**Hand-over note: spring collet for small cutters**

I visited a jobbing mill shop that buys for several sites. They run ER25 chucks and want one spring collet for all their plain shanks from 4 to 5 mm: drills, reamers and small end mills. We should plan for 10,000 a year.

**It must fit what they own**
- The chuck socket and nut are to ISO 15488, size 25. The collet is 34 mm long and 26 mm across.
- The socket tapers 8 degrees a side. The collet measures 25 mm across at 11.7 mm behind its front face. Behind its own 25 mm circle, the socket is at least 29 mm deep.
- The nut has an M32 x 1.5 thread and a 30 degree a side seat. The collet's nose is 21 mm across at the face and 5 mm long. Behind that, the nut's lip needs a groove 3.1 mm wide with a 22 mm root.
- The shortest shanks have 28 mm of plain length.

**What it must do**
- Grip at least 20 mm of shank length, at either end of the range.
- Hold 5 Nm on any shank with the nut at its usual 40 Nm. Operators sometimes go to 80 Nm.
- Run out no more than 0.015 mm on a test pin.
- Last 500 clampings, including full torque on the smallest shank.
- Go into the nut by hand, and come free of the chuck when the nut is unscrewed. They won't accept knocking it out.

**Where it works**
Flood coolant and fine chips, all day. They don't need the coolant held back. Collets lie in a drawer between jobs.

**Price**
They throw worn collets away, so price matters. Our factory cost should stay under 16 dollars each.

---

## What the nut does to the collet

The outside is largely set by the chuck and nut. My freedom lies in the bore, the way the sleeve closes, the steel and the order of manufacture.

I assume friction of 0.15 everywhere. The nut turns on its thread and on a seat about 23.5 mm across:

- Thrust at 80 Nm: 80,000 / (0.24 + 2.69 + 3.53) = 12,400 N, for pitch, thread friction and seat friction. I design for 13,000 N.
- Squeeze from the socket: 13,000 / tan(8° + 8.5°) = 44 kN. The nut's cone adds 13,000 / tan(30° + 8.5°) = 16 kN, so about 60 kN in all.
- Stroke: closing from 5 to 4 mm takes 0.5 / tan 8° = 3.56 mm. The tail then sits 22.3 + 3.56 = 25.9 mm behind the socket's 25 mm circle, where 29 mm is free.

The hard case is the 4 mm shank at full torque, when the sleeve is bent furthest and pressed hardest.

## A bore that stays parallel over 1 mm

| Choice | Options | Verdict |
|---|---|---|
| Slot layout | All from one end | Loses: the jaws hinge at the other end, so a 4 mm shank is held at one end only |
| | **From each end in turn** | Both ends shrink alike |
| Slots per end | Four | Loses: each open end must close by π / 4 = 0.79 mm, half as much again as with six |
| | **Six** | π / 6 = 0.52 mm each |
| | Eight | Loses: a third more cuts, and 0.7 mm slits leave lands only 0.28 mm wide |
| Width at the bore | 1 mm | Loses: lands of 0.30 mm, and a mean pressure near 715 MPa |
| | **0.7 mm** | Lands of 0.61 mm |

Twelve slots at 30 degrees make twelve staves, joined in a zigzag. The slots are 1 mm wide down to 4.5 mm from the axis, then continue to the bore as 0.7 mm slits. Those from the nose run out at the tail rim. The very end of a slot closes slightly more than the average. I allow 0.55 mm, which leaves 0.15 mm. A 0.5 mm slit would shut before the bore reached 4 mm.

The lands offer 12 x 0.61 x 23.1 = 169 mm². On a 5 mm shank at 80 Nm, the mean pressure is 60,000 / 169 = 355 MPa. Friction alone carries the cutting torque, so the bore is plain, with no key or flat.

## Webs that bend without tearing

Each slit stops at a web, and the webs are the springs. They are 3.5 mm long at the nose bore and 5 mm long at the tail relief.

The saw leaves its own arc on the web. If a 50 mm saw only just reached the axis, it would meet the nose bore at about 26 degrees and leave a feather edge. I plunge it 5 mm past the axis for the tail slits and 3.5 mm for the nose slits, so both arcs meet the hole at about 46 degrees. The overshoot does no harm, since another slit of the same set lies directly opposite.

The 1 mm slots from the tail run the full length. Without them, the plunge alone would leave the nose web standing out to a radius of 7 mm. The slot trims it to 4.5 mm, so it bends more easily. These slots also cut the tail rim, because a closed rim would stop the tail shrinking.

I estimate 1,100 MPa at the web tips when closed to 4 mm, against a yield of 1,350 MPa. That is still to be tested.

## Where the shank is held

The 5 mm bore runs back from the nose to a relief 8 mm across and 10 mm deep. Less its mouth chamfer, it grips over 23.1 mm. A 28 mm shank fills that length and ends inside the relief.

A 5 mm hole right through would mean 34 mm of small-bore drilling and grinding, with the last 6 mm beyond the shank's end. A deeper relief would take support from under the taper. At 10 mm, most of the taper still has bore beneath it.

## Into the nut, and out of the socket

The slope of the taper, tan 8° = 0.14, is below the assumed friction, so the collet locks in its socket. The groove's front wall lets the nut's lip pull it out as the nut unscrews.

The crest ahead of the groove has a 0.6 mm round, to ride over the lip when the collet is pressed in by hand, and a 0.5 mm chamfer behind. After rounding, the crest measures 26.0 mm across. A 0.6 mm round on the tail leads into the socket.

## Steel, and when to cut the slots

The steel must spring at the webs and resist wear on its seats. A case-hardening steel with a 0.5 mm case on each side would have brittle skin through half of the nose web's 2 mm depth. I choose spring steel, 65Mn, hardened throughout to 44 to 48 HRC.

Slots weaken the sleeve just when it needs accurate grinding. There are three ways round that:

- **Wire cutting after hardening.** Twelve cuts of roughly 270 mm² each are about an hour's machine time at 55 mm² a minute, which the 16 dollar aim rules out.
- **A thin abrasive wheel after hardening.** This works well, but needs a slot grinder that we would have to buy.
- **Sawing while soft, with a spare collar left on each end.** The collars tie the staves together through hardening and grinding, then come off. This needs only saws, an indexing head and a wheel to part the collars, so I take it.

| Piece | Count | Material | Process |
|---|---|---|---|
| Collet | 1 | Spring steel | Turned from bar, sawn, tumbled, hardened, polished, ground, parted from its collars, oiled |

Bar turning suits 10,000 a year. A forging would still need every face cut. Each process asks something of the shape:

- **Turning:** cones and bores share one axis and one chucking, and the groove is wider than the parting blade.
- **Sawing:** the 50 mm saw keeps its 13 mm arbor clear of the taper. A 40 mm saw plunged equally deep for the tail slits would drive the arbor into it.
- **Grinding:** the groove gives the wheel room to run out. The bore is ground last, with the collet seated on its own taper, so the two are true to each other.

I leave out plating, which would alter the fits and could embrittle the spring. Oil protects it in the drawer, but flood coolant washes that off, so the user must dry and oil it again after each job.

## From drawer to spindle

There are no bought parts and nothing to assemble. The user wipes the seats, clicks the collet into the nut, starts the nut on the chuck, inserts the shank through the whole bore and tightens. The slots stay open to coolant, so chips must be brushed out at tool changes.

## Check against the brief

| Target | Verdict |
|---|---|
| ISO 15488 size 25 faces, 34 x 26 mm | Met: 34 x 26.0 mm, with taper, nose and groove as given |
| Socket depth 29 mm | Met: 25.9 mm used at 4 mm |
| Shanks 4 to 5 mm | Met for travel: 0.15 mm of slit remains at 4 mm |
| Grip length 20 mm | Met at 5 mm, with 23.1 mm of bore. To be tested at 4 mm, where the shank bears first on the nose webs and touches the lands along lines. How far the webs must give before the lands grip has to be worked out first |
| 5 Nm at 40 Nm on the nut | To be tested: half the 12.4 kN thrust gives 29 kN of squeeze, and 0.15 x 29,000 N x 2 mm = 8.7 Nm on a 4 mm shank, less the share that bends the staves |
| Run-out 0.015 mm | To be tested: every piece is inspected to 0.010 mm |
| 500 clampings | To be tested; not proved at 4 mm and 80 Nm, where I expect the web tips to yield. The corners and webs must be settled, as below, before the trial |
| Into the nut by hand | To be tested in a real nut, since the force depends on its lip |
| Free on unscrewing | To be tested: the lip pulls on the groove's front wall, but the force to break the taper loose is not worked out |
| Coolant and fine chips | Coolant met: open slots, nothing to seal. Chips to be tested: one thicker than 0.15 mm, left in a slit, can stop it closing to 4 mm, so brushing must be shown to clear them |
| Under 16 dollars | Not costed; served by one piece, bar stock and soft sawing |

These weak spots stay open:

- The saw's sharp corners pass yield locally on full closing. They need a radius, which isn't in the model yet, or a fatigue sum that covers 500 closings.
- An undersize shank bears first on the nose webs. At 4 mm and 80 Nm I expect their tips to yield in compression. Most of that should bed in once, but it is why the life needs a trial. The pressure there must be calculated beforehand, and the webs eased at the bore if they would go on yielding.
- Full torque will mark a soft undersize shank. We must ask the buyer whether that will do.
- Only the shank stops the closing at a safe size, so an empty collet must never be tightened. The packing has to carry that warning.

design.py (build123d, millimetres) builds the pieces and their assembly, and ends with product, the parts list, where each made piece names the folder of its shop programs. Its other words: bodies: what moves as one, the first standing still; order: each copy with the way it comes from, and how far; show: about six seconds of the product at work; stands: false if it is held, hung or bolted down; spins: how it spins; part_of: the larger machine; yearly: how many are made in a year; spec: the ratings, loads, sizes and flows of such a product.

FILE: design.py
"""ER25 spring collet for shanks of 5 to 4 mm: one hardened sleeve, slotted from each end in turn into a zigzag spring."""
from math import radians, sqrt, tan

from build123d import *


# Taper for the socket of an ER25 chuck, ISO 15488 form B
LENGTH = 34
MAJOR_D = 26
GAUGE_D = 25
GAUGE_BEHIND_NOSE = 6.7
TAPER_ANGLE = 8
LAND_LENGTH = 0.5
TAIL_ROUND = 0.6

# Cone for the seat, and groove for the lip, of an ER25 nut, ISO 15488
NOSE_LENGTH = 5
NOSE_ANGLE = 30
FACE_D = 21
GROOVE_WIDTH = 3.1
GROOVE_D = 22
CREST_CHAMFER = 0.5
CREST_ROUND = 0.6

# Bore for a plain 5 mm shank, relieved from the tail
BORE_D = 5
RELIEF_D = 8
RELIEF_DEPTH = 10  # most of the taper has bore under it, which evens the grip
DRILL_POINT = 140
MOUTH_CHAMFER = 0.3

# Each slot reaches the bore as a narrower slit, which leaves lands to grip with, and ends at a web in the saw's arc
# Closing from 5 to 4 narrows each open end by 0.55, over a stroke of 3.56, and bends the webs' tips to 1100 MPa of a yield of 1350
SLOTS_PER_END = 6
SLOT_WIDTH = 1
SLOT_FLOOR_R = 4.5
SLIT_WIDTH = 0.7
SAW_D = 50
NOSE_WEB_LENGTH = 3.5
TAIL_WEB_LENGTH = 5
NOSE_SLIT_OFFSET = 21.5  # axis to saw centre: the saw dips past the axis, so that the webs end at about 45 degrees
TAIL_SLIT_OFFSET = 20

NUT_THRUST = 13000  # N, at the nut's full 80 Nm, rounded up

# Places along the axis are counted from the tail
TAPER_SLOPE = tan(radians(TAPER_ANGLE))
NOSE_SLOPE = tan(radians(NOSE_ANGLE))
NOSE_Z = LENGTH - NOSE_LENGTH
GROOVE_Z = NOSE_Z - GROOVE_WIDTH
LAND_Z = GROOVE_Z - LAND_LENGTH
TAIL_R = GAUGE_D / 2 - (NOSE_Z - GAUGE_BEHIND_NOSE) * TAPER_SLOPE
LAND_R = TAIL_R + LAND_Z * TAPER_SLOPE
CREST_R = FACE_D / 2 + (NOSE_LENGTH - CREST_CHAMFER) * NOSE_SLOPE
GRIP_Z = RELIEF_DEPTH + (RELIEF_D - BORE_D) / 2 / tan(radians(DRILL_POINT / 2))
SLOT_PITCH = 360 / SLOTS_PER_END
SLOT_OFFSET = SLOT_FLOOR_R + SAW_D / 2


def saw_reach(offset, r):
    """How far ahead of its centre the saw cuts, at r from the collet's axis."""
    return sqrt((SAW_D / 2) ** 2 - (offset - r) ** 2)


# Each cut: the saw centre's distance from the axis and its last place. A slot is run there from the nose; a slit is one plunge
NOSE_SLOT = (SLOT_OFFSET, TAIL_ROUND + saw_reach(SLOT_OFFSET, TAIL_R + TAIL_ROUND * TAPER_SLOPE))
NOSE_SLIT = (NOSE_SLIT_OFFSET, TAIL_WEB_LENGTH + saw_reach(NOSE_SLIT_OFFSET, RELIEF_D / 2))
TAIL_SLOT = (SLOT_OFFSET, 0)  # these cut the tail rim too, or the collet could not close
TAIL_SLIT = (TAIL_SLIT_OFFSET, LENGTH - NOSE_WEB_LENGTH - saw_reach(TAIL_SLIT_OFFSET, BORE_D / 2))


def half_section():
    """The wall before slotting: x is the radius, y runs from tail to nose."""
    tail, crest = (TAIL_R, 0), (CREST_R, NOSE_Z + CREST_CHAMFER)
    with BuildSketch() as section:
        with BuildLine():
            Polyline(
                (RELIEF_D / 2, 0), tail, (LAND_R, LAND_Z), (LAND_R, GROOVE_Z),  # taper and land
                (GROOVE_D / 2, GROOVE_Z), (GROOVE_D / 2, NOSE_Z),  # groove
                (CREST_R - CREST_CHAMFER * NOSE_SLOPE, NOSE_Z), crest, (FACE_D / 2, LENGTH),  # nose
                (BORE_D / 2, LENGTH), (BORE_D / 2, GRIP_Z), (RELIEF_D / 2, RELIEF_DEPTH),  # bore and relief
                close=True,
            )
        make_face()
        fillet(section.vertices().sort_by_distance(tail)[0], TAIL_ROUND)
        fillet(section.vertices().sort_by_distance(crest)[0], CREST_ROUND)
        mouths = [(RELIEF_D / 2, 0), (BORE_D / 2, LENGTH)]
        chamfer([section.vertices().sort_by_distance(mouth)[0] for mouth in mouths], MOUTH_CHAMFER)
    return section.sketch


def saw_cut(slot, slit):
    offset, end = slot
    with BuildPart() as cut:
        with BuildSketch(Plane.XZ):
            with Locations((offset, (LENGTH + end) / 2)):
                SlotCenterToCenter(LENGTH - end, SAW_D, rotation=90)
        extrude(amount=SLOT_WIDTH / 2, both=True)
        with BuildSketch(Plane.XZ):
            with Locations(slit):
                Circle(SAW_D / 2)
        extrude(amount=SLIT_WIDTH / 2, both=True)
    return cut.part


def make_collet():
    wall = half_section()
    nose_cut, tail_cut = saw_cut(NOSE_SLOT, NOSE_SLIT), saw_cut(TAIL_SLOT, TAIL_SLIT)
    with BuildPart() as collet:
        with BuildSketch(Plane.XZ):
            add(wall)
        revolve(axis=Axis.Z)
        with PolarLocations(0, SLOTS_PER_END):
            add(nose_cut, mode=Mode.SUBTRACT)
        with PolarLocations(0, SLOTS_PER_END, start_angle=SLOT_PITCH / 2):
            add(tail_cut, mode=Mode.SUBTRACT)
    return collet.part


ON_AXIS = (0, 0, MAJOR_D / 2)

if __name__ == "__main__":
    assembly = Compound(children=[
        Location(ON_AXIS, (90, 90, 0)) * make_collet(),  # Collet-1
    ])

product = {
    "name": "ER25 spring collet, 5 to 4 mm",
    "yearly": 10000,
    "part_of": "ER25 collet chuck",
    "stands": False,
    # The true grade is 65Mn bar, cut annealed, then hardened and tempered
    "pieces": {"Collet": {"folder": "collet", "material": "spring steel", "finish": "polished steel"}},
    "bodies": {"collet": ["Collet-1"]},
    "order": [{"put": ["Collet-1"]}],
    "spins": {"axis": [1, 0, 0], "at": ON_AXIS},
    "show": [{"move": {"spin": 720}, "seconds": 6, "steady": True}],
    "spec": {
        "size": [LENGTH, MAJOR_D, MAJOR_D],
        "grams": 76,
        "mates": [["Collet-1", "ER25 collet"]],
        "loads": [{"on": "Collet-1", "newtons": NUT_THRUST, "way": [-1, 0, 0], "at": [LENGTH - NOSE_LENGTH / 2, *ON_AXIS[1:]]}],
    },
}
